Owners of private pools want the floor, walls and waterline cleaned without brushing by hand or running the pool's own filter for hours. We need a corded robotic pool cleaner that drives under water, scrubs, sucks up loosened dirt and keeps it until the owner empties it. One person must be able to lift it out, empty it without tools and put it on a shelf.

We make pool components, with our own tool room and assembly lines. We can invest in tooling, but hand work and bought drives weigh heavily on our cost. The robot must run from our existing poolside supply and floating cord. It will live in chlorinated or salted water and often dry in full sun. Owners will drag it by whatever they can reach, including the cord.

| Need | Target or limit |
|---|---|
| Volume | 20,000 a year |
| Length x width | at most 550 x 520 mm |
| Height, working / stored | at most 550 / 320 mm |
| Mass without cord | at most 13.5 kg |
| Supply at the robot | 24 V DC, 200 W |
| Cord (given) | 9 mm jacket, three cores, 2.8 mm each |
| Travel speed | at least 10 m/min |
| Surfaces | floor, walls, waterline |
| Water filtered | at least 18 m³/h |
| Grit retained | 200 µm and larger |
| Dirt carried | 1 kg |
| Filter load when lifted out full | 60 N |
| Depth, sealing | 2.5 m, IP68 |
| Lifting load, full of water | 200 N |
| Fore-and-aft pull at the lifting grip | 50 N |
| Pull on the cord | 100 N |
| Rotating blades | out of reach of a 12 mm probe, also with a filter out |
| Factory cost, without cord and supply | at most €180 |

**Design reasoning**

## What the wall and the supply demand

Climbing a wall sets the pump. The robot must press itself on by its own jet while the grip of its rollers carries its weight in water, so that weight has to be small. Foam floats bring it to an estimated 0.7 kg, or 7 N.

The supply gives 200 / 24 = 8.3 A. A 150 W pump motor takes 6.3 A, which leaves 2 A for travel.

On land, 200 N of lift puts 100 N on each side of the handle. A 50 N pull at 445 mm height makes 22 N m. The robot's 116 N acting 194 mm from a roller resists with 22.5 N m, so this pull is about the most it can take before tipping.

## One gearmotor instead of two

Two gearmotors, one a side, would steer like a tank. With two of the 1.3 A units the total is 6.3 + 2.6 = 8.9 A, over the supply's limit. Smaller ones would fit, but the cost aim rules out a second gearbox, shaft seal and bridge.

I use one reversible 24 V gearmotor of 49 rpm and 3 N m. It turns the near track, and the rollers carry the drive across to the far one. Steering comes from pulsing the pump and from a float handle that can be set askew. The price is a less orderly path over the pool.

## Filters on both sides of the pump

A single wide filter over the motors could be shallow, but the outlet duct would pass through its middle and the dirt would sit high. I put the pump upright in the centre and a basket in front of and behind it. Each holds roughly 3 litres and lifts out by its own hatch.

Water enters two floor slots, rises past soft flaps into the baskets and leaves through mesh to the impeller. At 20 m³/h (5.6 l/s) the two necks, about 21 x 151 mm at their narrowest, see 0.9 m/s. The flaps close when the pump stops and keep the dirt in.

The impeller sits directly on the motor shaft. Its blades rise 18 mm in 96°, or 67.5 mm a turn. At 2,900 rpm that is 3.3 m/s without slip, about 40 m³/h through the blade annulus, so 20 m³/h leaves half for slip and filter resistance.

The guard's outlet is about 2,750 mm² open. At 20 m³/h the jet leaves at 2 m/s and pushes with 5.6 x 2 = 11 N. Holding 7 N on a wall then needs a friction coefficient of about 0.6.

## Getting drive from a high shaft to low rollers

The gearmotor lies in the sealed box, so its shaft is at 116.5 mm while the rollers turn at 54 mm. A track run straight from the pulley to the rollers would wrap it by only about 30°, one tooth of twelve. Two guide drums beside the pulley raise the wrap to 146°, nearly five teeth. An arch in the side cover, 1 mm over the cleats, stops the track from jumping.

The roller wheels have 16 teeth, so the rollers turn at 49 x 12/16 = 36.8 rpm. On 108 mm brushes that is 12.5 m/min. Rated torque rises to 4 N m, which pushes with 4 / 0.054 = 74 N, well above the weight in water. Grip gives out first.

The brushes carry the robot. The tracks run about 16 mm above a flat floor and bite on steps and edges. Rollers turn on fixed 10 mm axles of 316 stainless steel in plain acetal bores, wet and without seals. Holes flood them, because trapped air would float the robot.

## Keeping water out and heat moving

Both motors and the board share one box of glass-filled polypropylene, open below. Outside pressure pushes its lid onto the gasket, a 3 mm cord in a 2.4 mm groove. Two double-lip seals close the shafts.

The pump motor takes 151 W and delivers 0.35 N m x 304 rad/s = 106 W. The other 45 W would stay in a plastic box, so an aluminium head joins the motor's face to the water.

The cord is clamped at the side plate, bends down and ends in a potted plug in the box roof. The gearmotor's connector is of another series than the cord's and the pump's. Those two differ in poles, but the pump's two-pole plug could still be pushed onto the cord's three-pole header, so assembly must check it. A 12 A fuse backs up the supply's own current limit, and the motors start in turn.

## A handle that floats, folds and steers

The floats at the top of the handle hold the robot upright in water. Each leg turns on a bracket that a knob clamps anywhere within ±18 mm. Set fully apart, the brackets turn the handle by 5.4°. Their pivots are then 1.7 mm further apart, so one bracket floats along its pin.

The upright stop takes a forward pull as a couple; a rearward pull folds the handle instead. Half of the 50 N pull, 198 mm over the pivot, gives 5 N m a side. Stops about 25 mm apart take it with 200 N each and leave the pin free.

Folded to the rear with its brackets in the middle, the handle clears both hatches and the robot is 283 mm high. With both brackets forward it would catch the rear hatch, so they must first be set back. The handle has no latch, so in air a hand must hold it up.

## Tools that serve twice

At 20,000 a year all rigid plastic pieces are injection moulded, with draft and mostly 2 to 3.5 mm walls. Side plates, covers, shoulders, hatches and baskets fit both sides or ends after half a turn, so one mould makes each pair. This serves the cost aim directly.

ASA takes the sun on the top and handle, HDPE the knocks on the bumper, and acetal the running parts. Tub, side plates and covers are ABS, which is cheaper and weathers less well. Axles are sawn and turned from bar, and meshes and flaps are die-cut. Motors, seals, connectors and screws are bought.

## Building it and reaching the impeller

The sealed unit is built first and goes into the tub with the roof float. Side plates, top shell, shoulders and bumper follow. The far cover brings both axles, the rollers slide onto them, and the near track and cover close that side. Handle and baskets come last.

For emptying, the owner folds the handle, lifts a basket and unclips its inner wall. To clear the impeller, both baskets come out; four screws then free the top shell and two the guard.

## Check against the brief

- **Volume:** the processes suit 20,000 a year; cycle times and line capacity are still to be worked out.
- **Size:** met, 496 x 468 mm, 490 mm high working and 283 mm stored. A handle folded while askew or set back adds less than 25 mm either way.
- **Mass:** met by estimate, 11.8 kg.
- **Supply and cord:** met at rated load, 7.6 A x 24 V = 182 W. With the gearmotor at its 2.6 A peak the motors would ask for 8.9 A, which is over the limit. The controller must therefore hold the pump to its rated 6.3 A, also with clogged filters, and the gearmotor to 8.3 - 6.3 = 2.0 A while both run. That isn't in the model yet, which only cuts the pump's pulses at 10 A. For the gearmotor that is still above its rated 1.3 A but with less push in reserve for steps; running at the supply's limit is to be tested. Plug and clamp fit the 9 mm cord.
- **Speed:** 12.5 m/min can lose a fifth to brush bending and slip before it falls under 10; to be timed in water.
- **Surfaces:** floor drive is met; walls and waterline are to be tested, since wall grip has little margin.
- **Flow:** to be tested; 20 m³/h is the design point.
- **Grit:** the mesh is 180 µm; leakage past the baskets is to be tested.
- **Dirt:** met for grit, as 0.5 kg of sand takes about 0.3 litres of each basket's 3.
- **Full filter, 60 N:** two screws join hatch and basket, 30 N each plus leverage, as they sit outside the load's centre; to be tested.
- **Depth and IP68:** to be tested.
- **Lift, 200 N:** to be tested. The necks of the handle are the weak point, at an estimated 21 MPa.
- **Fore-and-aft pull, 50 N:** forward to be tested, and close to tipping, at 22.3 of 22.5 N m on an estimated mass. If the weighed robot tips, the grip must come lower. Rearward the handle folds first, so this half of the need stays open: it takes a latch, or the buyer's word that folding is allowed.
- **Cord pull, 100 N:** to be tested.
- **Blades:** met; gaps between the inlet bars are at most about 10 mm, and the outlet cells are narrower than 12 mm.
- **Cost:** not costed. One gearmotor, brushed motors and shared moulds serve it, but a priced parts list must show the €180 before moulds are ordered.

Sun on the ABS covers, salt on the aluminium head, chlorine on the acetal and the NBR seals, and stretch of the track, which has no cords, also need long trials. The head is still bare and must be anodised first; covers that turn brittle must change to ASA.

design.py (build123d, millimetres) builds the pieces and their assembly, and ends with product, the parts list, where each made piece names the folder of its shop programs. Its other words: bodies: what moves as one, the first standing still; joins: how the copies of a body hold; joints: a tree, each at 0 in the pose drawn; after: joints that move first; holds_by: the pair that keeps a setting, or hand, or load; stops: copies that meet at the end of a range; loops: pins that close a linkage; couples: gears, screws, belts and cables; followers: pushed along until they touch; rolls: how it runs on the floor; cables: drawn only; order: each copy with the way it comes from, and how far; show: about six seconds of the product at work; comes_out: pulls right out; along: threaded on before the wire is fixed; in_place: wound, tied or threaded where it sits; limbs: a latch, tab or flap that bends as part of its piece; carries: the load of its use; yearly: how many are made in a year; spec: the ratings, loads, sizes and flows of such a product; turn: leaves its place by turning; aside: pushed off its place meanwhile; drives: what moves each axis; tools: tool points with their payload. Part 1 of 4:

FILE: design.py
"""Tracked pool cleaning robot: two brush rollers, a sealed motor unit, two filter baskets and a float handle."""
import math
from functools import cache

from build123d import *


# Mouldings in general
WALL, DRAFT, SEAM, PLAY = 3, 0.6, 0.3, 0.15  # PLAY is a side, in running and slip fits
COVE, SMALL_COVE, ROOT_COVE, GROOVE_COVE = 1.5, 1, 0.8, 0.6  # inside corners of walls, of thin walls, at the roots of ribs and bosses, and of tooth grooves
SHUT_DRAFT = 3.5  # where steel shuts on steel
GATE_POCKET = (14, 0.5)  # width, depth; it takes a gate's vestige
PILOT = {2.9: 2.2, 3.5: 2.7, 4.2: 3.2}  # cored holes for thread-forming screws
CLEAR = {2.9: 3.2, 3.5: 3.9, 4.2: 4.6}

# Rollers
ROLLER_X, ROLLER_Z = 194, 54
BRUSH_R, BRUSH_ROOT_R, BRUSH_LENGTH = 54, 34, 174
BLADES, BLADE_THICK, BLADE_SLITS = 12, 2, (-57, 0, 57)
FINS, FIN_PITCH, FIN_WIDTH, FIN_SLANT = 9, 20, 17, 45
TUBE_R, TUBE_BORE_R, TUBE_Y, SLEEVE_GRIP = 31, 28.8, (6, 181), 0.65
KEYS, KEY_WIDTH, GROOVE_DEEP, RIB_WIDTH = 4, 2.4, 1.5, 6
FLANGE_R, FLANGE_THICK, WHEEL_FLANGE, SPACER_R = 34, 2.5, 2, 30
SPLINES, SPLINE_R, SPLINE_WIDTH, HUB_DEPTH = 4, (7.6, 11), 3, 18
AXLE_D, AXLE_LENGTH, AXLE_CHAMFER, AXLE_SOCKET = 10, 445, 1, 17
FLOOD_HOLES, FLOOD_D, FLOOD_R = 8, 6, 21

# Tracks
TRACK_Y, TRACK_THICK = (184, 213.5), 3
CLEAT_Y, CLEAT_HIGH, CLEAT_WIDE, CLEATS, FIRST_CLEAT = (187, 210.5), 4, 6, 42, 55
TOOTH_HIGH, TOOTH_ROOT, TOOTH_TIP, TIP_ROOM, RIM_WALL = 4, 6.4, 3.6, 0.6, 2
TRACK_GRIP = 0.7  # every rim stands so far into the free track, which is stretched on by 8 mm
MODULE, WHEEL_TEETH, PULLEY_TEETH, GUIDE_POCKETS = 4, 16, 12, 8
WHEEL_R, PULLEY_R, GUIDE_R = MODULE * WHEEL_TEETH / 2, MODULE * PULLEY_TEETH / 2, MODULE * GUIDE_POCKETS  # to the middle of the track
GUIDE_X, GUIDE_Z, DRIVE_Z = 62, 105, 116.5
KEEPER_GAP, KEEPER_SPAN, KEEPER_Y = 1, 70, 196  # over the cleats on the pulley
JOURNAL_D, PULLEY_HUB_D, PIN_SQUARE, PIN_FLOAT = 22, 16, 8, 0.35
PIN_COLLAR_D, PIN_COLLAR, PIN_LENGTH, PIN_BORE, PIN_Y = 20, 17.5, 46, 13, 159
SET_SCREW_D, SET_SCREW_LENGTH, PIN_SCREW_AT = 5, 6, 7
PIN_ROUND_D, PIN_NOSE, PIN_EDGE = 12, 2.5, 0.5

# Chassis
FLOOR_Z, RIM_Z, SIDE_Y, TUB_X, TUB_CORNER = 22, 175, 171, 170.5, 38
TUB_PROFILE = ((132, FLOOR_Z, 12), (133.5, 92, 45), (190, 126), (190, 200))
BRIM = ((174.8, 0), (174.4, 60), (171.8, 135), (168.6, 151), (161.8, 165), (150.5, 174), (144.6, 174), (144.6, 167))
INTAKE_X, INTAKE_Y, INTAKE_Z = (87.5, 113.5), 78, 68
DRAIN_Y, DRAIN_SLOT, DRAIN_PEG_X, DRAIN_PEG_Y = 70, (36, 14), -25, (-18, 0, 18)
FLAP_THICK, FLAP_HOLE_D = 1.5, 4.8
BUTTON_STEM, BUTTON_HEAD, BUTTON_NECK, BUTTON_HIGH = 3.3, 7.4, 1.6, 3.2
DRAIN_FLAP = ((-31, -30, 4), (25, -30, 4), (25, 30, 4), (-31, 30, 4))
PLATE_SCREWS = ((112, 140), (88, 80))
PLATE_PEG = (120, 58)
SHELL_SCREW, TOWER_Z = (150, 129.7), 163
PLATE_PROFILE = ((130, 24, 10), (132, 95, 40), (144, 112, 20), (144, 240))
COVER_SCREWS = ((GUIDE_X, GUIDE_Z), (102, 48))
POST_D, POST_Y = 11.5, 214
SPIGOT_D, SPIGOT_HIGH, SPIGOT_PLAY = 7.4, 1.8, 0.06  # round a screw; two locate each cover and the motor box, one in a round seat and one in a slot
COVER_SLOT, EAR_SLOT, COARSE_HOLE_D = 0.4, 1, 5.2  # the slots' travel each way, for the scatter of shrinkage, and the holes of those screws
TRIM_FLOAT = (316, 34, 30.2)
COVER_Y, COVER_LIP_Y, COVER_RIM_Y, COVER_END_R, COVER_ROUND, TRAY_ROUND = 226, 190, 217, 25, 11, 2.5
COVER_HUMP = ((212, 66), (212, 102, 14), (122, 102, 15), (0, 211, 144))
CORD_D, CORD_Z, GROMMET_D = 9, 161, 14
CLAMP_X, CLAMP_Y, CLAMP_SCREW, CLAMP_BOSS, CLAMP_BORE, CLAMP_BITE = 16.5, 159, (12, 164.5), 12, 8.4, 0.5

# Top: arches as (x, z) from the middle to the front
DOME_ARCH = ((0, 266), (55, 259.5), (90, 248.5), (118, 235), (144, 217), (161, 198), (170, 183), (176, 163))
SIDE_ARCH = ((0, 227), (27, 225.5), (52, 220.5), (80, 211), (105, 200), (125, 190), (144, 178), (156, 166))
SEAM_Y, CROWN, SKIN = 135.5, 7.5, 2.8
SHOULDER_Y, SHOULDER_FALL = 177, 0.25
SHOULDER_SCREWS = ((38, 213), (116, 178))
OUTLET_R, WELL_Z, VENT_Y, VENT_D = 36, 243, 40.5, 3.4
HATCH_X, HATCH_Y, WING_X, SILL_Z = 54, 123.5, 89.5, 186
HATCH_SLOT = (74, 35, 22, 5)  # x, y, length, width
PANEL_SHIFT = (3.6, 0, -0.3)
PANEL_EDGE = ((50, 124, 262), (90, 123, 250), (122, 118, 235), (148, 108, 218), (165, 98, 197), (176, 90, 170))
HOOD_ROOF, HOOD_MOUTH, HOOD_Y, HOOD_FALL = ((60, 262.5), (112, 252.5), (164, 250)), ((139, 250), (149, 223)), 55, 0.9
SCOOP_TOP, SCOOP = 247.8, ((115, 59, 241.8, 230), (165, 91, 213, 209))  # x, half width, its height, height of the floor

# Baskets
BASKET_X, BASKET_Y, BASKET_Z, BASKET_WALL = 60, 120, (58, 250), 2.4
BASKET_PROFILE = ((116, 58, 5), (116.6, 110.6, 1), (126, 110.6, 6), (145.2, 134, 8), (146.6, 268))
RISER_Z, BASKET_SCREW, LEDGE_Z = 113, (152, 95), 196
MESH_THICK, MESH_LAP, STILE, LATCH_X = 0.3, 3, 8, 82
SIDE_WINDOWS = (((LATCH_X, 68), (108, 68), (108, 117), (126, 126), (134, 138), (LATCH_X, 138)), ((LATCH_X, 145), (137, 145), (137, 204), (104, 228), (LATCH_X, 236)))
FRONT_WINDOW_Z, WALL_WINDOW_Z, WALL_BAR_Y, WALL_BAR = (146, 187), (68, 232), 36, 6
WALL_LIP, WALL_RIB, WALL_RIB_X = 8, 1.8, 54.6
LATCH_Z, LATCH_WIDTH, LATCH_THICK, LATCH_BARB, BARB_WIDTH, LATCH_TAB, LATCH_LIFT = 164, 24, 2.8, 1.4, 12, 10, 5
FLAP_PEG_X, FLAP_PEG_Y = 119.6, (-66, -22, 22, 66)
CATCH_SCREW, CATCH_Z, CATCH_WIDTH, CATCH_THICK = (95, 127), 40, 20, 1.6
CATCH_FACE = ((119, 40), (119, 67.2), (116.9, 69.3), (116.9, 70), (120.4, 77))  # y, z; the nose stands 1.2 over the basket's bottom rail
INTAKE_FLAP = ((-37, -82, 3), (5, -82, 3), (5, 82, 3), (-37, 82, 3))

# Bumper: outer x and y, width, crest from the outside, height of the crest
BUMPER_ROWS = ((0, 233, 40, 20, 201), (62, 233, 41, 21, 198), (122, 232, 44, 24, 190), (160, 228, 47, 28, 187), (193, 211, 46, 31, 189), (213, 180, 45, 30, 190), (222, 146, 44, 29, 191),
               (226, 78, 41, 29, 193), (226, 50, 40, 28, 193), (226, 24, 34, 20, 188), (226, 0, 32, 18, 187))
BUMPER_SEAM = ((0, 181), (62, 178), (122, 171), (165, 168), (280, 168))  # the ring is moulded in two halves
BUMPER_DROP, BUMPER_WALL = 14, 3.5
BUMPER_VENTS = ((61, 213), (170, 188), (196, 76))
BUMPER_SCREWS, BUMPER_PILOTS = ((30, 213), (135, 209), (203, 120), (207, 45)), (17, 15.5, 20, 18)
BUMPER_TONGUE = (0.35, 1.6, 2.5)  # play, thickness, height
BUMPER_LUG, SHELF_Z, BUMPER_DRAIN = (78, 183), 163, (174, 196)
GATE_LAND = (224.5, 226.1, -7, 7, 165.4, 170)

# Handle: inner y and z, outer y and z, half width, place of the widest line, fullness inside and outside
HANDLE_ROWS = ((0, 429, 0, 461, 12, 0.46, 4, 3.5), (43, 428, 43, 461, 12, 0.46, 4, 3.5), (70, 429, 70, 458, 29, 0.46, 4.5, 3.3), (86, 429, 86, 469, 36, 0.38, 5, 2.1), (106, 429, 106, 485, 36, 0.37, 5, 2),
               (144, 428, 151, 490, 36, 0.44, 5, 2), (171, 421, 195, 489, 36, 0.49, 5, 2), (184, 413, 229, 478, 36, 0.6, 5, 2), (189, 404, 234, 452, 34, 0.6, 4.8, 2.2), (194, 388, 230, 410, 30, 0.57, 4.2, 2.5),
               (202, 349, 227, 354, 26, 0.57, 3.2, 2.8), (203, 313, 224, 309, 21, 0.58, 2.8, 3), (198, 287, 220, 277, 17, 0.6, 2.6, 3), (188, 265, 211, 258, 15, 0.58, 2.8, 2.8), (184, 250, 203, 248, 14, 0.66, 2.8, 2.8))
CAP_NOSE = (68, 457.5)
CAP_SEAM = ((88, 443), (106, 449), (147, 455), (183, 455), (207, 453), (215, 444), (215, 401), (216, 352), (215, 311), (211, 281), (201, 260), (196, 245), (196, 226))
HANDLE_WALL, ROOM_LEAN, CAP_DRAW = 3.2, 12, 48  # the cap goes on at this slant
LEG_SCREWS, EYE_SCREW_Y = ((205, 313), (196, 391)), 184.5  # y of the head, z
WELL_D, SINK_D, SCREW_FLOOR = 8.5, 6.6, 4  # countersunk
EYE_MOUTH_D = 12
GRIP_Y, GRIP_SEAM_Z, NECK_RIBS, NECK_RIB = 44, 432.5, (-10.3, 0, 10.3), 3.4
NECK_RIB_TOP = ((100, 447), (150, 430))  # y, z
FLANK_RIBS = (-27, 27)  # beside the notch that the cap's seat makes in each wall
LEG_PANEL = ((11, 280, 5), (16, 313, 200), (24, 398, 6))
INLAY, INLAY_Y, INLAY_THICK = ((7.5, 282, 6), (10.3, 330, 300), (20, 472, 17)), 214, 1.5
CAP_WINDOW_Y = (222, 227.5)
PIVOT_Z, EYE_R, EYE_Y, EYE_SEAM_Y, EYE_FLOOR_Y, PIVOT_D, TONGUE = 247, 17, (182, 206), 196, 186, 12, 8
TONGUE_D, TONGUE_PLAY, PIVOT_FLATS, PIVOT_SHORT, FOLD = 21, 0.45, 7, 0.4, 90
TONGUE_FLARE, EYE_COVE = ((TONGUE, PIVOT_Z - 8.5, 10), (9.9, PIVOT_Z - 3)), 2.5  # from the neck into the ring, and round the eye's floor
DOG_R, DOG_CLEAR, EYE_DOG, TONGUE_DOG = 13.3, 0.6, 6, 4  # the stop dogs over the pivot, and their widths
WAIST_Y, SKEW, TONGUE_FLOAT = 190.4, 6.5, 1.7  # the brackets set fully apart turn the handle by 5.4 degrees, and stand 1.7 further apart
KNOB_Z, KNOB_D, KNOB_LENGTH, FLUTES, KNOB_SOCKET, KNOB_FLATS = 217, 22, 29, 8, 7, 9
BRACKET_R, BRACKET_ROUND, BRACKET_Y, BRACKET_FACE_Y, GUIDE_Y = 15, 3, 181, EYE_SEAM_Y + SEAM - TONGUE_PLAY, (172.8, 177)
SETTING, SLOT_WIDTH, SLOT_RIM, SLIDER_KEY, KEY_ROUND, KEY_LENGTH = 18, 6.8, (58, 13), 7.6, 2, 15
KEY_GAP, KEY_SOCKET = 4.4, 13.5  # between the slider's lugs, and the height of their socket
HOUSING, HOUSING_Y, HOUSING_WALL, WEB_Y, WEB_Z = (27, 6.1), 150, 2.4, (164.8, 168.1), 238  # behind the slot
BOLT_D, BOLT_LENGTH, BOLT_FLATS = 6, 65, 10  # M6 hexagon bolt

# Motor unit
BOX_X, BOX_Y, BOX_Z, BOX_STEP, BOX_WALL = 44.5, 149.5, (48, 172), (57, 108), 3.5
BOX_FLANGE, FLANGE_HIGH, BOX_EAR = (56, 161), 4, (63, 140)
LID_SCREWS = [(s * 51.3, y) for s in (1, -1) for y in (-122, -62, 0, 62, 122)] + [(x, s * 156.3) for s in (1, -1) for x in (-24, 24)]
GASKET, GASKET_CORD, GROOVE = (45.2, 150.2, 11), 3, (4, 2.4)
SEAL_D, SEAL_HIGH, DRIVE_SEAL_Y = 22, 7, 157
PUMP_D, PUMP_Z, PUMP_LUG, PUMP_LUG_THICK, PUMP_SHAFT_D, PUMP_END_D, PUMP_FLAT = 77, (42, 156), (31, 33), 6, 8, 6, 1
PUMP_BOSS, SUMP_R, SUMP_Z = 5, 39.3, 35
HEAD_PILOT_D, HEAD_PILOT = 26, 4.2
HEAD_D, HEAD_HIGH, HEAD_RIM_D, HEAD_RIM, HEAD_BORE, HEAD_EDGE, HEAD_LEAD = 52, 18, 62, 5, 10, 0.5, (0.7, 2)
HEAD_RING, HEAD_GROOVE_D, HEAD_GROOVE_Z = (48, 2.5), 48.4, (8.6, 11.9)
GEARBOX, GEARBOX_Y, GEARMOTOR_D, GEARMOTOR_END_Y, DRIVE_SHAFT_D = 56, (-144, -108), 54, -40, 10
GEARBOX_PILOT_D, GEARBOX_PILOT = 18, 5.5
FOOT_Z, FOOT_SCREWS = (145, 149), [(s * 34.5, y) for s in (1, -1) for y in (-137, -115)]
BOARD_SIZE, BOARD_CORNER, BOARD_THICK, BOARD_Y, BOARD_Z = (74, 80), 2, 1.6, 82, 92
BOARD_HOLES = [(s * 32, y) for s in (1, -1) for y in (-16, 35)]
PLUG_Y, PLUG_Z, PLUG_D, PLUG_SCREW_X, PLUG_DEEP = 132, 122, 16, 18, 17
POTTING_D, JACKET_END, JACKET_RING, CORE_D = 11.8, 13, 1.5, 2.8
IMPELLER_R, IMPELLER_HUB_D, IMPELLER_Z, IMPELLER_BLADES, BLADE_SWEEP = 34, 14, (198, 224), 3, 96
GUARD_Z, GUARD_SCREW_Y, VANES, GUARD_RING_R, GUARD_HUB_R, GUARD_BARS = 196, 46, 12, 24, 11, 20
ROOF_FLOAT, ROOF_PEG_Y, ROOF_PEG = (42, -132, -56), (-112, -76), (5, 20)  # half width, from y, to y; diameter, height
DESICCANT, DESICCANT_Y = (50, 64, 14), -96
PIN_PITCH, PLUG_HIGH = 3.96, 16.5  # JST VH connectors, for cord and pump
DRIVE_PITCH, DRIVE_PLUG_HIGH, DRIVE_PEG = 3, 17.6, (4.5, 1.96)
SOCKETS = {"cord": (0, 30, 3), "pump": (17, -8, 2), "drive": (-17, -8, 2)}  # on the board: x, y, poles


# ---------------------------------------------------------------- shapes that many pieces share
X, Y, Z = Vector(1, 0, 0), Vector(0, 1, 0), Vector(0, 0, 1)
SIGNS = (1, -1)
STATIONS = 140
CORNERS = [(a, b) for a in SIGNS for b in SIGNS]


def tan(degrees):
    return math.tan(math.radians(degrees))


def polar(radius, degrees):
    return radius * math.cos(math.radians(degrees)), radius * math.sin(math.radians(degrees))


def spot(axis, level, u, v):
    """A point of a sketch that lies square to an axis: (y, z) for "x", (x, z) for "y", (x, y) for "z"."""
    return Vector({"x": (level, u, v), "y": (u, level, v), "z": (u, v, level)}[axis])


def outline(axis, level, corners, inset=0.0):
    """A closed wire through corners (u, v) or (u, v, radius), drawn in by inset."""
    flat = [Vector(c[0], c[1]) for c in corners]
    hand = math.copysign(1, sum(a.cross(b).Z for a, b in zip(flat, flat[1:] + flat[:1])))
    runs = []
    for k, here in enumerate(flat):
        come, go = (here - flat[k - 1]).normalized(), (flat[(k + 1) % len(flat)] - here).normalized()
        here = here + Z.cross(come + go) * (hand * inset / (1 + come.dot(go)))
        if len(corners[k]) == 2:
            runs.append([here])
            continue
        radius = max(corners[k][2] - inset * math.copysign(1, hand * come.cross(go).Z), 0.2)
        half = math.acos(come.dot(go)) / 2
        runs.append([here - come * radius * math.tan(half), here + (go - come).normalized() * radius * (1 / math.cos(half) - 1), here + go * radius * math.tan(half)])
    runs = [[spot(axis, level, p.X, p.Y) for p in run] for run in runs]
    edges = []
    for run, after in zip(runs, runs[1:] + runs[:1]):
        edges += [Edge.make_three_point_arc(*run)] if len(run) == 3 else []
        edges.append(Edge.make_line(run[-1], after[0]))
    return Wire(edges)


def box(u0, u1, v0, v1, *radius):
    return [(u0, v0, *radius), (u1, v0, *radius), (u1, v1, *radius), (u0, v1, *radius)]


def both_ways(half):
    """The corners of an outline that is symmetric about u = 0, from those of its right half."""
    return [*half, *((-c[0], *c[1:]) for c in reversed(half) if c[0])]


def slab(axis, start, end, corners, draft=0.0, inset=0.0):
    """An outline extruded along an axis; with draft it narrows toward the end."""
    first = outline(axis, start, corners, inset)
    if not draft:
        return Solid.extrude(Face(first), spot(axis, end - start, 0, 0))
    return Solid.make_loft([first, outline(axis, end, corners, inset + abs(end - start) * tan(draft))], ruled=True)


def block(x0, x1, y0, y1, z0, z1):
    return slab("z", z0, z1, box(x0, x1, y0, y1))


def turned(profile, at=(0, 0, 0), way=Z):
    """A profile of (radius, height) corners, revolved about the axis through at."""
    return Plane(at, z_dir=way).location * Solid.revolve(Face(outline("y", 0, profile)), 360, Axis.Z)


def peg(at, way, diameter, length, draft=DRAFT):
    """A boss, pin or cored hole that narrows from its root."""
    return turned([(0, 0), (diameter / 2, 0), (diameter / 2 - length * tan(draft), length), (0, length)], at, way)


def boss(at, way, diameter, length, draft=DRAFT):
    """A peg that stands on a flat wall, with a cove at its root."""
    r = diameter / 2
    return turned([(0, -0.5), (r + ROOT_COVE + 0.2, -0.5), (r + ROOT_COVE + 0.2, 0), (r, 0, ROOT_COVE), (r - length * tan(draft), length), (0, length)], at, way)


def pilot(at, way, screw, depth):
    """The cored hole of a thread-forming screw, with its lead-in."""
    r = PILOT[screw] / 2
    return turned([(0, -0.5), (r + 0.9, -0.5), (r + 0.05, 0.4), (r + 0.05 - depth * tan(0.55), depth), (0, depth)], at, way)


def locator(at, way):
    """A spigot that stands on a boss."""
    r = SPIGOT_D / 2
    return turned([(0, -0.5), (r, -0.5), (r, SPIGOT_HIGH - 0.5), (r - 0.5, SPIGOT_HIGH), (0, SPIGOT_HIGH)], at, way)


def slotted(profile, at, way, along, travel):
    """A hole of (radius, height) corners that is drawn out to a slot, by travel each way."""
    if not travel:
        return turned(profile, at, way)
    rims = [outline("z", high, box(-r - travel, r + travel, -r, r, r - 0.1)) for r, high in profile if r]
    return Plane(at, x_dir=along, z_dir=way).location * Solid.make_loft(rims, ruled=True)


def locator_seat(at, way, along, travel):
    r = SPIGOT_D / 2 + SPIGOT_PLAY
    return slotted([(0, -0.5), (r + 0.8, -0.5), (r, 0.3), (r, SPIGOT_HIGH + 0.2), (0, SPIGOT_HIGH + 0.2)], at, way, along, travel)


def creases(shape, where):
    """The edges at which two faces meet at an angle, and whose middles lie where the test holds."""
    meeting = {}
    for face in shape.faces():
        for edge in face.edges():
            meeting.setdefault(edge, []).append(face)
    return [edge for edge, faces in meeting.items() if len(faces) == 2 and where(edge @ 0.5) and faces[0].normal_at(edge @ 0.5).get_angle(faces[1].normal_at(edge @ 0.5)) > 20]


def blended(shape, radius, where):
    return shape.solid().fillet(radius, creases(shape, where))


def at_height(z):
    return lambda p: abs(p.Z - z) < 0.01


def hexagon(flats, turn=0):
    return [polar(flats / math.sqrt(3), turn + 60 * k) for k in range(6)]


def spun(shape, count, axis=Axis.Z, first=0):
    return [shape.rotate(axis, first + 360 * k / count) for k in range(count)]


def pair(shape, plane=Plane.YZ):
    return [shape, shape.mirror(plane)]


def mirrored(places):
    return [(s * x, z) for x, z in places for s in SIGNS]


def eased(rows, places, count):
    """Rows at even steps, on curves that pass through the given ones and never overshoot them."""
    steps = [math.dist(a, b) for a, b in zip(places, places[1:])]
    rates = [[(v - u) / h for u, v in zip(a, b)] for a, b, h in zip(rows, rows[1:], steps)]
    slopes = [rates[0], *([2 * p * q / (p + q) if p * q > 0 else 0 for p, q in zip(a, b)] for a, b in zip(rates, rates[1:])), rates[-1]]
    out = []
    for i in range(count):
        s, k = i * sum(steps) / (count - 1), 0
        while k < len(steps) - 1 and s > steps[k]:
            s, k = s - steps[k], k + 1
        t, h = s / steps[k], steps[k]
        out.append([(1 + 2 * t) * (1 - t) ** 2 * a + t * (1 - t) ** 2 * h * p + t * t * (3 - 2 * t) * b + t * t * (t - 1) * h * q for a, b, p, q in zip(rows[k], rows[k + 1], slopes[k], slopes[k + 1])])
    return out


def curve(points):
    return Edge.make_spline(points, parameters=list(range(len(points))))


def hose(rings):
    """One smooth face through closed rings of points."""
    return Face.make_surface_from_array_of_points([[*ring, ring[0]] for ring in rings], tol=0.15, min_deg=3, max_deg=3)


def sunk(line, depth):
    """Points (u, v) of a curve, moved by depth to the right of its direction."""
    out = []
    for k, (u, v) in enumerate(line):
        (u0, v0), (u1, v1) = line[max(k - 1, 0)], line[min(k + 1, len(line) - 1)]
        step = math.hypot(u1 - u0, v1 - v0)
        out.append((u + depth * (v1 - v0) / step, v - depth * (u1 - u0) / step))
    return out


def closed_by(points, *corners):
    """A wire of one smooth curve and straight lines through the corners back to its start."""
    ends = [points[-1], *corners, points[0]]
    return Wire([curve(points), *(Edge.make_line(a, b) for a, b in zip(ends, ends[1:]))])


# ---------------------------------------------------------------- rollers and tracks; round pieces have their axis along z
def make_brush_sleeve():
    """Twelve slit blades with zigzag rows of fins between them."""
    half = BRUSH_LENGTH / 2
    blade = slab("x", BRUSH_ROOT_R - 1, BRUSH_R, box(-BLADE_THICK / 2, BLADE_THICK / 2, -half, half), 0.6)
    blade -= [slab("y", -3, 3, [(BRUSH_ROOT_R + 4, z - 0.6), (BRUSH_R + 1, z - 1.4), (BRUSH_R + 1, z + 1.4), (BRUSH_ROOT_R + 4, z + 0.6)]) for z in BLADE_SLITS]
    fin = slab("x", BRUSH_ROOT_R - 1.5, BRUSH_R, box(-FIN_WIDTH / 2, FIN_WIDTH / 2, -1.2, 1.2), 0.8) & peg((0, 0, -20), Z, 2 * BRUSH_R, 40, 0)
    row = [Pos(0, 0, (k - FINS // 2) * FIN_PITCH) * fin.rotate(Axis.X, FIN_SLANT * (-1) ** k) for k in range(FINS)]
    with BuildPart() as sleeve:
        with BuildSketch():
            Circle(BRUSH_ROOT_R)
            Circle(TUBE_R - SLEEVE_GRIP, mode=Mode.SUBTRACT)  # stretched over the tube
            with PolarLocations(TUBE_R, 2, 45):  # keys in the tube's grooves
                Rectangle(2 * GROOVE_DEEP - 0.2, KEY_WIDTH - 0.1)
        extrude(amount=half, both=True)
        add(pair(peg((0, 0, half + 0.1), -Z, 2 * TUBE_R + 0.8, 2.6, 30), Plane.XY), mode=Mode.SUBTRACT)  # lead-ins
        add(spun(blade, BLADES, first=180 / BLADES) + [copy for one in row for copy in spun(one, BLADES)])
    return sleeve.part


def make_roller_tube():
    """Its four ribs are the keys that the hubs drive, and two of them back the grooves for the sleeve's keys."""
    half = (TUBE_Y[1] - TUBE_Y[0]) / 2
    rib = slab("z", 0, half + 1, box(TUBE_BORE_R - 3.4, TUBE_R + 3, -RIB_WIDTH / 2 - 0.8, RIB_WIDTH / 2 + 0.8), 0.53)
    room = peg((0, 0, half + 0.5), -Z, 2 * TUBE_BORE_R, half + 0.5, 0.8) - spun(rib, KEYS)
    with BuildPart() as tube:
        with BuildSketch():
            Circle(TUBE_R)
            with PolarLocations(TUBE_R, 2, 90):
                Rectangle(2 * GROOVE_DEEP, KEY_WIDTH, mode=Mode.SUBTRACT)
        extrude(amount=half, both=True)
        add(pair(room, Plane.XY) + pair(turned([(TUBE_R - 0.8, half), (TUBE_R + 0.2, half - 5), (TUBE_R + 1, half)]), Plane.XY), mode=Mode.SUBTRACT)
    return tube.part


def splined(start, end, grow=0.0, draft=DRAFT):
    """A shaft with four splines, which narrows toward its end; grown, it is the socket."""
    (root, tip), half = SPLINE_R, SPLINE_WIDTH / 2 + grow
    shaft = peg((0, 0, start), Z * (end - start), 2 * (root + grow), abs(end - start), draft)
    return shaft + spun(slab("z", start, end, box(1, tip + grow, -half, half), draft), SPLINES, first=45)


def flood_holes(start, end):
    """They let the air out of the tubes, which would float the robot, and the water when it is lifted."""
    return spun(peg((FLOOD_R, 0, start), Z * (end - start), FLOOD_D, abs(end - start), 0), FLOOD_HOLES, first=180 / FLOOD_HOLES)


def make_roller_hub():
    """Closes a tube's end, guides the track, and takes the splines of a wheel or spacer."""
    r, face = TUBE_BORE_R - 0.3, -FLANGE_THICK
    with BuildPart() as hub:
        add(turned([(0, face), (FLANGE_R, face), (FLANGE_R, 0), (r, 0), (r - 0.15, 13), (r - 0.9, 14), (r - 2.2, 14), (r - 2.6, 0), (0, 0)]))
        add(spun(slab("z", 15, 0, box(r - 5, r + 2, -RIB_WIDTH / 2 - 0.3, RIB_WIDTH / 2 + 0.3), DRAFT), KEYS), mode=Mode.SUBTRACT)
        add(splined(0, HUB_DEPTH + face, 2.6))
        add(spun(slab("z", 0, 10, box(SPLINE_R[1] + 1, r - 1.5, -0.9, 0.9), DRAFT), SPLINES, first=45))
        add(splined(face, HUB_DEPTH, PLAY), mode=Mode.SUBTRACT)
        add(splined(face - 0.2, face + 0.8, PLAY + 0.9, 45), mode=Mode.SUBTRACT)
        add(flood_holes(face, 0), mode=Mode.SUBTRACT)
    return hub.part


def spigot(start, way):
    """Enters a roller hub."""
    end = start + way * HUB_DEPTH
    return [splined(start, end - way), splined(end - way, end, -(HUB_DEPTH - 1) * tan(DRAFT), 30)]


def axle_bore(waist, *ends):
    r = AXLE_D / 2 + PLAY
    flank = [[(r + abs(z - waist) * tan(0.53), z - math.copysign(0.6, z - waist)), (r + 0.9, z), (0, z)] for z in ends]
    return turned([*flank[0][::-1], (r, waist), *flank[1]])


def make_centre_spacer():
    """Couples the two halves of a roller, and runs on the axle."""
    half, r = TUBE_Y[0] - FLANGE_THICK, SPACER_R
    with BuildPart() as spacer:
        side = [(r - 0.1, half), (r - 2.4, half), (r - 2.6, 1.3, COVE), (SPLINE_R[0] + 0.03, 1.3, COVE), (SPLINE_R[0], half), (0, half)]
        add(turned([*((c[0], -c[1], *c[2:]) for c in reversed(side)), (r, 0), *side]))
        add(spigot(half, 1) + spigot(-half, -1) + [splined(0, s * half, half * tan(DRAFT)) for s in SIGNS])
        add(axle_bore(0, -half - HUB_DEPTH, half + HUB_DEPTH), mode=Mode.SUBTRACT)
    return spacer.part


def rim_radius(radius):
    """Of a wheel, from the radius of the track's middle on it."""
    return radius - TRACK_THICK / 2 + TRACK_GRIP


def tooth_gaps(radius, teeth, z0, z1):
    """The grooves for the track's teeth; they widen toward the free end."""
    floor, tip, root = radius - TRACK_GRIP - TOOTH_HIGH - TIP_ROOM, TOOTH_TIP / 2, TOOTH_ROOT / 2 + 0.8
    return spun(slab("z", z0, z1, [(floor, -tip, GROOVE_COVE), (radius + 0.5, -root), (radius + 0.5, root), (floor, tip, GROOVE_COVE)], -0.53), teeth)


def inside_rim(radius, teeth, hub, top):
    """The room between a toothed wheel's hub and its rim, with a flute behind each tooth; hub is the radius at the top."""
    r, lean = radius - TRACK_GRIP - TOOTH_HIGH - TIP_ROOM - RIM_WALL, (top - WALL) * tan(0.65)
    flute = turned([(0, WALL), (2.3 - (top - WALL) * tan(DRAFT), WALL, SMALL_COVE), (2.3, top), (0, top)], (r - 0.6, 0, 0))
    return turned([(hub + lean, WALL, COVE), (r - lean, WALL, COVE), (r, top), (hub, top)]) + spun(flute, teeth, first=180 / teeth)


def make_track_wheel():
    """z = 0 is the face that lies on the roller hub."""
    r, wide = rim_radius(WHEEL_R), TRACK_Y[1] - TRACK_Y[0] + 1
    lean, top = wide * tan(0.53), wide + WHEEL_FLANGE
    with BuildPart() as wheel:
        add(turned([(0, 0), (r - lean - 1, 0), (r - lean, 2), (r, wide), (FLANGE_R, wide), (FLANGE_R, top), (8, top), (8, 22), (0, 22)]))
        add([*tooth_gaps(r, WHEEL_TEETH, wide, -1), inside_rim(r, WHEEL_TEETH, 8, top + 1), peg((0, 0, 22), Z, 20, 12, 0)], mode=Mode.SUBTRACT)
        add(spun(slab("z", WALL - 1, 16, box(7.5, r - TOOTH_HIGH - RIM_WALL, -1, 1), DRAFT), SPLINES, first=45) + spigot(0, -1))
        add([axle_bore(2, -HUB_DEPTH, 22), *flood_holes(0, WALL + 1)], mode=Mode.SUBTRACT)
        fillet(creases(wheel.part, lambda p: 8 < math.hypot(p.X, p.Y) < r - TOOTH_HIGH - TIP_ROOM - RIM_WALL and WALL - 0.1 < p.Z < 15 and abs(abs(p.X) - abs(p.Y)) < 1.6), ROOT_COVE)  # round the ribs
        fillet(creases(wheel.part, lambda p: abs(p.Z) < 0.01 and math.hypot(p.X, p.Y) < SPLINE_R[1] + 1), GROOVE_COVE)  # the hub's mouth is chamfered for it
    return wheel.part


def make_drive_pulley():
    """z = 0 is the track's inner edge; a journal runs in the side plate, the hub in the cover. The drive pin floats in its square, and carries none of the track's pull."""
    r, wide, end = rim_radius(PULLEY_R), TRACK_Y[1] - TRACK_Y[0], COVER_Y - WALL - 0.4 - TRACK_Y[0]
    j, h, flat = JOURNAL_D / 2, PULLEY_HUB_D / 2, PIN_SQUARE / 2 + PIN_FLOAT
    with BuildPart() as pulley:
        add(turned([(0, 0), (j - 2.8, 0, SMALL_COVE), (j - 2.6, -7), (j - 0.6, -7), (j - 0.08, -6.4), (j, 0, GROOVE_COVE), (r - wide * tan(0.53), 0), (r, wide), (h + 0.5, wide), (h + 0.5, end - 1), (h - 0.5, end), (0, end)]))
        add([*tooth_gaps(r, PULLEY_TEETH, wide + 1, -1), inside_rim(r, PULLEY_TEETH, h, end)], mode=Mode.SUBTRACT)
        add([slab("z", 14, z, box(-flat, flat, -flat, flat), -0.53) for z in (-1, end + 1)], mode=Mode.SUBTRACT)
    return pulley.part


def make_guide_wheel():
    """A drum that carries the track's back over its whole width, with a pocket for each cleat."""
    r, long, bore = rim_radius(GUIDE_R), POST_Y - TRACK_Y[0] + 0.2, POST_D / 2 + PLAY
    floor, half, lean = r - TRACK_GRIP - CLEAT_HIGH - TIP_ROOM, CLEAT_WIDE / 2, long * tan(0.53)
    pocket = [(floor, -half, SMALL_COVE), (r + 0.5, -half - 2.8), (r + 0.5, half + 2.8), (floor, half, SMALL_COVE)]
    room = turned([(bore + 2.2, -1), (r - 2.6, -1), (r - 3, long - WALL), (bore + 2.5, long - WALL)])
    room -= spun(slab("z", -2, long, pocket, -0.53, -RIM_WALL), GUIDE_POCKETS, first=180 / GUIDE_POCKETS)
    with BuildPart() as wheel:
        add(turned([(bore + 0.5, 0), (r, 0), (r - lean, long - 0.6), (r - lean - 0.6, long), (bore - 0.38, long), (bore - 0.1, 0.6)]))
        add([blended(room, SMALL_COVE, lambda p: p.Z > 0), *spun(slab("z", -1, long + 1, pocket, -0.53), GUIDE_POCKETS, first=180 / GUIDE_POCKETS)], mode=Mode.SUBTRACT)
    return wheel.part


def make_axle():
    with BuildPart() as axle:
        with BuildSketch():
            Circle(AXLE_D / 2)
        extrude(amount=AXLE_LENGTH)
        chamfer(axle.edges().filter_by(GeomType.CIRCLE), AXLE_CHAMFER)
    return axle.part


@cache
def track_runs():
    """The track's middle line, anticlockwise in (x, z): for each wheel its centre, radius (negative on the track's back), and the headings in and out."""
    slant = lambda dx, dz, radii: math.degrees(math.atan2(dz, dx) + math.asin(radii / math.hypot(dx, dz)))
    rise, dip = slant(GUIDE_X, DRIVE_Z - GUIDE_Z, PULLEY_R + GUIDE_R), slant(ROLLER_X - GUIDE_X, ROLLER_Z - GUIDE_Z, WHEEL_R + GUIDE_R)
    return [((ROLLER_X, ROLLER_Z), WHEEL_R, 0, 180 + dip), ((GUIDE_X, GUIDE_Z), -GUIDE_R, 180 + dip, 180 - rise), ((0, DRIVE_Z), PULLEY_R, 180 - rise, 180 + rise),
            ((-GUIDE_X, GUIDE_Z), -GUIDE_R, 180 + rise, 180 - dip), ((-ROLLER_X, ROLLER_Z), WHEEL_R, 180 - dip, 360)]


def on_wheel(centre, radius, heading):
    return Vector(*centre) + Vector(*polar(radius, heading - 90))


@cache
def track_marks():
    """How far along the track each wheel begins and ends; the last number is its length."""
    runs, marks = track_runs(), [0]
    for (centre, radius, come, go), after in zip(runs, runs[1:] + runs[:1]):
        marks.append(marks[-1] + radius * math.radians(go - come))
        marks.append(marks[-1] + (on_wheel(after[0], after[1], after[2]) - on_wheel(centre, radius, go)).length)
    return marks


def along_track(tooth):
    """The place and heading so many tooth pitches from the first cleat."""
    marks = track_marks()
    s = (WHEEL_R * math.radians(90 + FIRST_CLEAT) + tooth * marks[-1] / (2 * CLEATS)) % marks[-1]
    k = max(i for i, mark in enumerate(marks) if mark <= s)
    centre, radius, come, go = track_runs()[k // 2]
    if k % 2:
        return on_wheel(centre, radius, go) + Vector(*polar(s - marks[k], go)), go
    heading = come + math.degrees((s - marks[k]) / radius)
    return on_wheel(centre, radius, heading), heading


def tooth_angle(x, z):
    """Where a tooth lies on the wheel at (x, z), or a cleat on a guide wheel, in degrees from +x toward +z."""
    radius, middle = next((radius, (come + go) / 2) for centre, radius, come, go in track_runs() if centre == (x, z))
    places = [along_track(k + 0.5) for k in range(2 * CLEATS)] if radius > 0 else [along_track(2 * k) for k in range(CLEATS)]
    return min(places, key=lambda t: abs(t[1] - middle) + (t[0] - Vector(x, z)).length)[1] - math.copysign(90, radius)


def track_edge(out):
    runs, edges = track_runs(), []
    for (centre, radius, come, go), after in zip(runs, runs[1:] + runs[:1]):
        edges.append(Edge.make_three_point_arc(*(on_wheel(centre, radius + out, h) for h in (come, (come + go) / 2, go))))
        edges.append(Edge.make_line(on_wheel(centre, radius + out, go), on_wheel(after[0], after[1] + out, after[2])))
    return Wire(edges)


def make_track():
    """Shore 95 A, about its middle plane."""
    half, t = (TRACK_Y[1] - TRACK_Y[0]) / 2, TRACK_THICK / 2
    cleat_half = (CLEAT_Y[1] - CLEAT_Y[0]) / 2
    tooth = slab("z", -half, half, both_ways([(TOOTH_ROOT / 2 + 0.3, t - 0.75), (TOOTH_TIP / 2, t + TOOTH_HIGH)]))
    cleat = slab("z", -cleat_half, cleat_half, both_ways([(CLEAT_WIDE / 2 + 0.6, -t + 0.75), (CLEAT_WIDE / 2 - 0.6, -t - CLEAT_HIGH)]))
    with BuildPart() as track:
        extrude(Face(track_edge(t), [track_edge(-t)]), amount=half, both=True)
        add([Location(*along_track(k + 0.5)) * tooth for k in range(2 * CLEATS)] + [Location(*along_track(2 * k)) * cleat for k in range(CLEATS)])
    return track.part


def make_drive_pin():
    """Couples the gearmotor's shaft to the pulley; z = 0 is the mouth of its bore."""
    collar, nose, bore, flat = PIN_COLLAR_D / 2, PIN_ROUND_D / 2, DRIVE_SHAFT_D / 2, PIN_SQUARE / 2
    with BuildPart() as pin:
        add(turned([(0, 0), (collar - PIN_EDGE, 0), (collar, PIN_EDGE), (collar, PIN_COLLAR - PIN_EDGE), (collar - PIN_EDGE, PIN_COLLAR), (0, PIN_COLLAR)]))
        add(slab("z", PIN_COLLAR, PIN_LENGTH, box(-flat, flat, -flat, flat)) & turned([(0, 0), (nose, 0), (nose, PIN_LENGTH - PIN_NOSE), (nose - PIN_NOSE, PIN_LENGTH), (0, PIN_LENGTH)]))
        add(turned([(0, 0), (bore + PIN_EDGE, 0), (bore, PIN_EDGE), (bore, PIN_BORE), (0, PIN_BORE)]), mode=Mode.SUBTRACT)
        add(peg((0, 0, PIN_SCREW_AT), Y, SET_SCREW_D, PIN_COLLAR_D, 0), mode=Mode.SUBTRACT)  # M5 set screw
    return pin.part


# ---------------------------------------------------------------- the skin of the body
@cache
def arch(half):
    """Evenly spaced points along a symmetric arch, from rear to front."""
    line = Edge.make_spline([Vector(*p) for p in both_ways(half[::-1])[::-1]])
    return [(p.X, p.Y) for p in line.positions([k / 24 for k in range(25)])]


def arch_wire(line, y, lift=0.0, foot=130):
    return closed_by([Vector(x, y, z + lift) for x, z in line], Vector(line[-1][0], y, foot), Vector(line[0][0], y, foot))


def under_arch(half, depth, y0, y1, foot=130, draft=0.0):
    """The room under an arch, carried across the robot; with draft it rises toward y1."""
    first = arch_wire(sunk(arch(half), depth), y0, foot=foot)
    if not draft:
        return Solid.extrude(Face(first), (0, y1 - y0, 0))
    return Solid.make_loft([first, arch_wire(sunk(arch(half), depth - (y1 - y0) * tan(draft)), y1, foot=foot)], ruled=True)


@cache
def dome(depth=0.0, wide=SEAM_Y + 10):
    """The crowned top of the body, or a surface so deep under it."""
    line = sunk(arch(DOME_ARCH), depth)
    return Solid.make_loft([arch_wire(line, y, CROWN * (1 - (y / SEAM_Y) ** 2)) for y in (-wide, -wide / 2, 0, wide / 2, wide)])


@cache
def shoulder_body(depth=0.0):
    """A quarter round that runs from the dome's edge down to the side arch."""
    top, low, wires = sunk(arch(DOME_ARCH), depth), sunk(arch(SIDE_ARCH), 3), []
    for k in range(10):
        high, out = polar(1, -3 + 10 * k)
        high -= SHOULDER_FALL * out * (1 - out)
        wires.append(arch_wire([(b[0] + (a[0] - b[0]) * high, b[1] + (a[1] - b[1]) * high) for a, b in zip(top, low)], SEAM_Y + out * (SHOULDER_Y - SEAM_Y - depth)))
    return Solid.make_loft(wires)


# ---------------------------------------------------------------- chassis; sided pieces are drawn for +y, end pieces for +x
def tub_side_y(z, depth=0.0):
    return SIDE_Y - depth - (RIM_Z - z) * tan(DRAFT)


def tub_body(depth=0.0):
    plan = slab("z", RIM_Z + 10 * bool(depth), FLOOR_Z - 5, box(-TUB_X, TUB_X, -SIDE_Y, SIDE_Y, TUB_CORNER), DRAFT, depth - 10 * bool(depth) * tan(DRAFT))
    return blended(plan & slab("y", -200, 200, both_ways(TUB_PROFILE), inset=depth), COVE + WALL - depth, lambda p: p.Z < RIM_Z - 1)


def four(make, x, y):
    return [make(a * x, b * y) for a, b in CORNERS]


def button(at, way):
    """A T that a flap is buttoned onto."""
    stem, head = BUTTON_STEM / 2, BUTTON_HEAD / 2
    side = both_ways([(stem, -0.5), (stem, BUTTON_NECK), (head, BUTTON_NECK), (head, BUTTON_NECK + 0.5), (stem + 0.5, BUTTON_HIGH)])
    return Plane(at, x_dir=X, z_dir=way).location * slab("x", -stem, stem, side)


def button_windows(at, way):
    """The openings through which the mould forms a button's head; the flap covers them."""
    stem = BUTTON_STEM / 2
    window = block(-stem - 0.15, stem + 0.15, stem, BUTTON_HEAD / 2 + 0.15, -WALL, BUTTON_NECK)
    return [Plane(at, x_dir=X, z_dir=way).location * half for half in pair(window, Plane.XZ)]


def drain_buttons():
    return [(DRAIN_PEG_X, s * DRAIN_Y + y, FLOOR_Z) for s in SIGNS for y in DRAIN_PEG_Y]


def catch_seat(x, y):
    """A boss for a basket catch, between two ribs that keep it square."""
    out, foot = math.copysign(1, y), FLOOR_Z + 1
    ribs = [slab("z", foot, CATCH_Z + 2, box(u - 1.1, u + 1.1, *sorted((y - 6 * out, y + 6 * out))), DRAFT) for u in (x - CATCH_WIDTH / 2 - 1.1, x + CATCH_WIDTH / 2 + 1.1)]
    return peg((x, y, foot), Z, 8, CATCH_Z - foot) + [*ribs, slab("z", foot, CATCH_Z, box(x - CATCH_WIDTH / 2 - 1, x + CATCH_WIDTH / 2 + 1, y - 1.1, y + 1.1), DRAFT)]

def brim_pocket():
    """Under the gate of the top shell."""
    wide, deep = GATE_POCKET
    return slab("z", RIM_Z - deep - SEAM, RIM_Z + 0.1, box(TUB_X + WALL, TUB_X + 10, -wide / 2, wide / 2), -30)


def gate_notches(middle, half):
    """The outline of two shallow notches in opposite sides of a seat, for the gate of a piece that goes in either way round."""
    reach = half + GATE_POCKET[1]
    return box(-2.5, 2.5, middle - reach, middle + reach)


def make_tub():
    floor, (x0, x1) = FLOOR_Z + WALL, INTAKE_X
    neck = box(x0, x1, -INTAKE_Y, INTAKE_Y, 5)
    sx, sy = SHELL_SCREW
    towers = four(lambda x, y: peg((x, y, 80), Z, 16.4, TOWER_Z - 80) + peg((x, y, TOWER_Z), Z, 8.4, RIM_Z - TOWER_Z), sx, sy)
    posts = four(lambda x, y: boss((x, y, floor), Z, 10, BOX_Z[0] - floor), *BOX_EAR) + [locator((BOX_EAR[0], s * BOX_EAR[1], BOX_Z[0]), Z) for s in SIGNS]
    ribs = [slab("z", FLOOR_Z + 1, floor + 9, box(-132, 132, y - 1, y + 1), DRAFT) for y in (-BOX_EAR[1], -110, 110, BOX_EAR[1])]
    ribs += [slab("z", FLOOR_Z + 1, floor + 9, box(x - 1, x + 1, -168, 168), DRAFT) for x in (-BOX_EAR[0], BOX_EAR[0])]
    rests = four(lambda x, y: slab("z", FLOOR_Z + 1, BASKET_Z[0], box(x - 20, x + 20, y - 1.3, y + 1.3), DRAFT), 90, 100)
    necks = pair(slab("z", BASKET_Z[0], FLOOR_Z + 1, neck, -DRAFT, PLAY) + slab("z", BASKET_Z[0], INTAKE_Z - 1, neck, DRAFT, PLAY) + slab("z", INTAKE_Z - 1, INTAKE_Z, neck, 40, PLAY + 0.1))
    room = blended(tub_body(WALL) - necks, COVE, at_height(floor))
    room = blended(room - (towers + rests + four(catch_seat, *CATCH_SCREW)), ROOT_COVE, lambda p: abs(p.Z - floor) < 0.01 or 90 < p.Z < 130)
    brim = [(x, y) for y, x in both_ways([(y, x) for x, y in BRIM])]
    with BuildPart() as tub:
        add(tub_body())
        add(pair(slab("z", RIM_Z, RIM_Z - 2.4, brim, DRAFT)))  # closes the gap under the top, where water would pass the filters by
        add(room - (posts + ribs), mode=Mode.SUBTRACT)
        add([button(at, -Z) for at in drain_buttons()])
        add(brim_pocket(), mode=Mode.SUBTRACT)
        add([window for at in drain_buttons() for window in button_windows(at, -Z)], mode=Mode.SUBTRACT)
        add(peg((0, 0, FLOOR_Z), -Z, 4.6, BUTTON_HIGH))  # the stub of the sprue
        add(pair(slab("z", FLOOR_Z - 1, INTAKE_Z + 1, neck, DRAFT, 2.1)), mode=Mode.SUBTRACT)  # intakes
        drain = slab("z", FLOOR_Z - 1, floor + 1, box(-DRAIN_SLOT[0] / 2, DRAIN_SLOT[0] / 2, -DRAIN_SLOT[1] / 2, DRAIN_SLOT[1] / 2, 3), 1)
        add([Pos(0, y) * drain for _, y, _ in drain_buttons()], mode=Mode.SUBTRACT)  # the bars between them back the flaps
        add(slab("y", -180, 180, both_ways([(CLAMP_X + 1, DRIVE_Z - 16, 10), (CLAMP_X + 3, RIM_Z - 7), (125, RIM_Z - 7), (127, RIM_Z + 1)])), mode=Mode.SUBTRACT)  # ways for drive pin and cord
        add(four(lambda x, y: peg((x, y, 90), Z, 11.2, TOWER_Z - WALL - 90), sx, sy) + four(lambda x, y: pilot((x, y, RIM_Z), -Z, 3.5, RIM_Z - TOWER_Z), sx, sy), mode=Mode.SUBTRACT)
        add(four(lambda x, y: pilot((x, y, BOX_Z[0] + SPIGOT_HIGH * (x > 0)), -Z, 4.2, 21 + SPIGOT_HIGH * (x > 0)), *BOX_EAR) + four(lambda x, y: pilot((x, y, CATCH_Z), -Z, 3.5, 14), *CATCH_SCREW), mode=Mode.SUBTRACT)
        add([peg((s * x, -180, z), Y, d, 360, 0) for s in SIGNS for (x, z), d in (*((p, CLEAR[4.2]) for p in PLATE_SCREWS), (PLATE_PEG, 4.2))], mode=Mode.SUBTRACT)
    return tub.part


def slider_housing(grow=0.0):
    """The outline of the slider's room."""
    x, z = (size + grow for size in HOUSING)
    return box(-x, x, KNOB_Z - z, KNOB_Z + z, 2 + grow)


def slot_web():
    """The outline of the web that stands behind the shoulder's edge, and carries the handle's load over the slot."""
    x = HOUSING[0] + HOUSING_WALL
    return both_ways([(x, KNOB_Z + 3), (x, WEB_Z, 6)])


def cord_cradle():
    """A trough with two slotted wings, on which the clamp squeezes the cord."""
    (screw_x, screw_y), r, mouth = CLAMP_SCREW, CLAMP_BORE / 2, GROMMET_D / 2
    trough = turned([(0, -0.5), (mouth + 2.6, -0.5), (mouth + 2.55, 5), (r + 2.8, 5.5), (r + 2.7, SIDE_Y - CLAMP_Y), (0, SIDE_Y - CLAMP_Y)], (0, SIDE_Y, CORD_Z), -Y)
    wings = slab("y", SIDE_Y + 0.5, CLAMP_Y, box(-CLAMP_X, CLAMP_X, CORD_Z - WALL, CORD_Z + 12), DRAFT)
    slot = slab("z", CORD_Z - 5, CORD_Z + 1, [(screw_x - 1.95, screw_y + 1.95, 1.8), (screw_x + 1.95, screw_y + 1.95, 1.8), (screw_x + 2.05, CLAMP_Y - 1), (screw_x - 2.05, CLAMP_Y - 1)])
    above = slab("y", SIDE_Y, CLAMP_Y - 1, box(-30, 30, CORD_Z, CORD_Z + 20), -DRAFT)
    return trough + wings - [above, peg((0, SIDE_Y, CORD_Z), -Y, CLAMP_BORE, 14, -DRAFT), *pair(slot)]


def make_side_plate():
    out = SIDE_Y + WALL
    lug_x, lug_y = BUMPER_LUG
    shelf = slab("y", out - 1, lug_y + 6, box(lug_x - 12, lug_x + 12, SHELF_Z - WALL, SHELF_Z), DRAFT, -(lug_y - out) * tan(DRAFT))
    gusset = slab("x", 0, 150, [(out - 1, SHELF_Z - 16), (lug_y + 4, SHELF_Z - 1.5), (out - 1, SHELF_Z - 1.5)])
    shelf += [gusset & slab("y", out - 1, lug_y + 6, box(x - 1.1, x + 1.1, SHELF_Z - 20, SHELF_Z), DRAFT) for x in (lug_x - 9, lug_x + 9)]
    shelf -= slab("z", SHELF_Z - 4, SHELF_Z + 1, [(lug_x - 2.3, lug_y - 2.3, 2), (lug_x + 2.3, lug_y - 2.3, 2), (lug_x + 2.5, lug_y + 8), (lug_x - 2.5, lug_y + 8)])
    (top_x, top_z), (end_x, end_z) = SHOULDER_SCREWS
    rim = box(-SLOT_RIM[0] / 2, SLOT_RIM[0] / 2, KNOB_Z - SLOT_RIM[1] / 2, KNOB_Z + SLOT_RIM[1] / 2, SLOT_RIM[1] / 2 - 0.1)
    with BuildPart() as plate:
        add(slab("y", SIDE_Y, out, both_ways(PLATE_PROFILE)) & under_arch(SIDE_ARCH, 0, SIDE_Y - 1, out + 1, foot=0))
        add([peg((x, out, z), Y, POST_D, POST_Y - out, 0.53) for x, z in mirrored(COVER_SCREWS)])
        add([Plane((x, out, z), z_dir=Y).location * fin for x, z in mirrored(COVER_SCREWS) for fin in spun(slab("z", 0, TRACK_Y[0] - 0.8 - out, box(4, 10, -1, 1), DRAFT), 4)])
        add(turned([(0, 0), (14.2, 0), (14, TRACK_Y[0] - 0.4 - out), (0, TRACK_Y[0] - 0.4 - out)], (0, out, DRIVE_Z), Y))
        add([peg((x, out, z), Y, 9.5, 9) for x, z in mirrored(PLATE_SCREWS)] + [peg((x, SIDE_Y, z), -Y, 9, SIDE_Y - tub_side_y(z + 4.5)) for x, z in mirrored(PLATE_SCREWS)])
        add([peg((x, SIDE_Y, z), -Y, 4, 5) for x, z in mirrored([PLATE_PEG])])
        add([peg((x, out, z), Y, 13, high) for at, high in (((top_x, top_z), 1), ((end_x, end_z), 6)) for x, z in mirrored([at])] + pair(shelf))
        add([slab("y", out - 1, out + 6, corners, DRAFT) for corners in (box(-128, -lug_x - 8, 69, 71), box(8 - lug_x, lug_x - 8, 69, 71), box(lug_x + 8, 128, 69, 71), box(-1, 1, 26, DRIVE_Z - 13), box(-36, -34, 26, 140), box(34, 36, 26, 140))])  # their gaps pass the driver
        add(slab("y", SIDE_Y, HOUSING_Y, slider_housing(HOUSING_WALL), DRAFT))
        fillet(creases(plate.part, lambda p: abs(p.Y - SIDE_Y) < 0.01 and abs(p.X) < HOUSING[0] + 3 and abs(p.Z - KNOB_Z) < HOUSING[1] + 3), ROOT_COVE)
        add([slab("y", WEB_Y[1], WEB_Y[0], slot_web(), DRAFT), cord_cradle()])
        add(slab("y", WEB_Y[1], SIDE_Y, slot_web()) & under_arch(SIDE_ARCH, 0, WEB_Y[1], out, foot=0))
        add([slab("y", SIDE_Y, HOUSING_Y - 1, slider_housing(), -DRAFT), *(locator_seat((s * GUIDE_X, POST_Y, GUIDE_Z), -Y, X, COVER_SLOT * (s < 0)) for s in SIGNS)], mode=Mode.SUBTRACT)
        add([peg((x, SIDE_Y - 1, z), Y, 6.6, 24) for x, z in mirrored(COVER_SCREWS)], mode=Mode.SUBTRACT)
        add([pilot((x, POST_Y - sunk_by, z), -Y, 4.2, 17 - sunk_by) for at, sunk_by in zip(COVER_SCREWS, (SPIGOT_HIGH + 0.2, 0)) for x, z in mirrored([at])], mode=Mode.SUBTRACT)
        add([pilot((x, tub_side_y(z + 4.5), z), Y, 4.2, 11) for x, z in mirrored(PLATE_SCREWS)], mode=Mode.SUBTRACT)
        add([peg((x, out + 7, z), -Y, 9, 7.8) for x, z in mirrored(SHOULDER_SCREWS)] + [peg((x, SIDE_Y - 1, z), Y, CLEAR[3.5], 4, 0) for x, z in mirrored(SHOULDER_SCREWS)], mode=Mode.SUBTRACT)
        j = JOURNAL_D / 2 + PLAY
        add(turned([(0, -1), (j - 0.1, -1), (j, 11.8), (j + 0.8, 12.6), (0, 12.6)], (0, SIDE_Y, DRIVE_Z), Y), mode=Mode.SUBTRACT)
        add(peg((0, out + 1, CORD_Z), -Y, GROMMET_D + 0.05, WALL + 3.5), mode=Mode.SUBTRACT)
        add([slab("y", GUIDE_Y[0], out + 1, corners) for corners in (rim, gate_notches(KNOB_Z, SLOT_RIM[1] / 2))], mode=Mode.SUBTRACT)
        add(slab("y", SIDE_Y - 0.5, out, box(-SETTING - SLIDER_KEY - PLAY, SETTING + SLIDER_KEY + PLAY, KNOB_Z - SLOT_WIDTH / 2, KNOB_Z + SLOT_WIDTH / 2, KEY_ROUND)), mode=Mode.SUBTRACT)
        fillet(creases(plate.part, lambda p: abs(p.Y - out) < 0.01 and abs(p.Z - SHELF_Z + 2) < 3 and abs(abs(p.X) - lug_x) < 13), ROOT_COVE)  # round the shelves
    return plate.part


def make_cord_clamp():
    """Screwed down on the cradle, its two ribs bite into the jacket; it bears on the side plate, so no pull reaches the plug."""
    (screw_x, screw_y), r, front = CLAMP_SCREW, CLAMP_BORE / 2, SIDE_Y - 0.05
    with BuildPart() as clamp:
        add(slab("z", CORD_Z, CORD_Z + WALL, box(-CLAMP_X, CLAMP_X, CLAMP_Y, front, 3)))
        add(slab("y", CLAMP_Y, front, both_ways([(r + 3.4, CORD_Z), (r + 2.6, CORD_Z + r + WALL, 5)])) & slab("z", CORD_Z, CORD_Z + 9, box(-9, 9, CLAMP_Y, front), 1))
        add([peg((s * screw_x, screw_y, CORD_Z), Z, 7.6, CLAMP_BOSS) for s in SIGNS] + [slab("z", CORD_Z, CORD_Z + 7, box(-screw_x, screw_x, screw_y - 1.1, screw_y + 1.1), DRAFT)])
        ribs = [(r - bite, y + dy) for y in (3, 7) for dy, bite in ((-1, 0), (-0.4, CLAMP_BITE), (0.4, CLAMP_BITE), (1, 0))]
        add(slab("z", CORD_Z - 1, CORD_Z + 9, box(-GROMMET_D / 2 - 0.8, GROMMET_D / 2 + 0.8, SIDE_Y - 2.3, SIDE_Y + 1), -1), mode=Mode.SUBTRACT)  # for the grommet
        add(turned([(0, -1), (r, -1), *ribs, (r, 14), (0, 14)], (0, CLAMP_Y, CORD_Z), Y), mode=Mode.SUBTRACT)
        add([pilot((s * screw_x, screw_y, CORD_Z), Z, 3.5, CLAMP_BOSS + 0.5) for s in SIGNS], mode=Mode.SUBTRACT)
    return clamp.part


def cover_hood(depth=0.0):
    """The cover's roof over the track, with its hump."""
    corners = both_ways(COVER_HUMP)
    with BuildPart() as hood:
        add(slab("y", COVER_LIP_Y - depth, COVER_Y - depth, corners, 1.5, depth * (1 - tan(1.5))))
        face = hood.faces().sort_by(Axis.Y)[-1]
        fillet([e for e in face.edges() if e.bounding_box().max.Z > corners[0][1] + 6], COVER_ROUND - depth)
    return hood.part


def cover_tray(depth=0.0):
    ends = box(-ROLLER_X - COVER_END_R, ROLLER_X + COVER_END_R, ROLLER_Z - COVER_END_R, ROLLER_Z + COVER_END_R, COVER_END_R - 0.1)
    with BuildPart() as tray:
        add(slab("y", COVER_RIM_Y - depth, COVER_Y - depth, ends, 2, depth * (1 - tan(2))))
        fillet(tray.faces().sort_by(Axis.Y)[-1].edges(), COVE if depth else TRAY_ROUND)
    return tray.part


def track_keeper():
    """An arch over the pulley: the cleats meet it long before the teeth can leave their grooves."""
    r, long = rim_radius(PULLEY_R) + TRACK_THICK + CLEAT_HIGH + KEEPER_GAP, COVER_Y - WALL + 0.5 - KEEPER_Y
    ring = turned([(r, 0), (r + 2.4, 0), (r + 2.4 - long * tan(0.53), long), (r + long * tan(0.53), long)], (0, KEEPER_Y + long, DRIVE_Z), -Y)
    x, z = polar(60, 90 - KEEPER_SPAN)
    return ring & slab("y", KEEPER_Y + long, KEEPER_Y, both_ways([(0, DRIVE_Z), (x, DRIVE_Z + z), (x, DRIVE_Z + 60)]), DRAFT)


def cover_span():
    """The hood ends where the tracks come out; the mould's halves shut on each other there."""
    return slab("y", COVER_LIP_Y - 1, COVER_Y + 1, both_ways([(ROLLER_X + 5.5, ROLLER_Z + 17), (ROLLER_X + 17.5, 104), (ROLLER_X + 17.5, 200)]), SHUT_DRAFT)


def cover_reliefs():
    """What is cut from the hood: room for the track, and the corners of its lip."""
    over_track = slab("y", COVER_LIP_Y - 5, COVER_RIM_Y, box(-260, 260, -10, ROLLER_Z + WHEEL_R + TRACK_THICK / 2 + CLEAT_HIGH + 2.6), SHUT_DRAFT)
    corner = [(ROLLER_X + 2, COVER_LIP_Y - 2), (260, COVER_LIP_Y - 2), (260, COVER_RIM_Y), (ROLLER_X + 4 + COVER_RIM_Y - COVER_LIP_Y, COVER_RIM_Y)]
    return [over_track, *pair(slab("z", 80, 200, corner))]
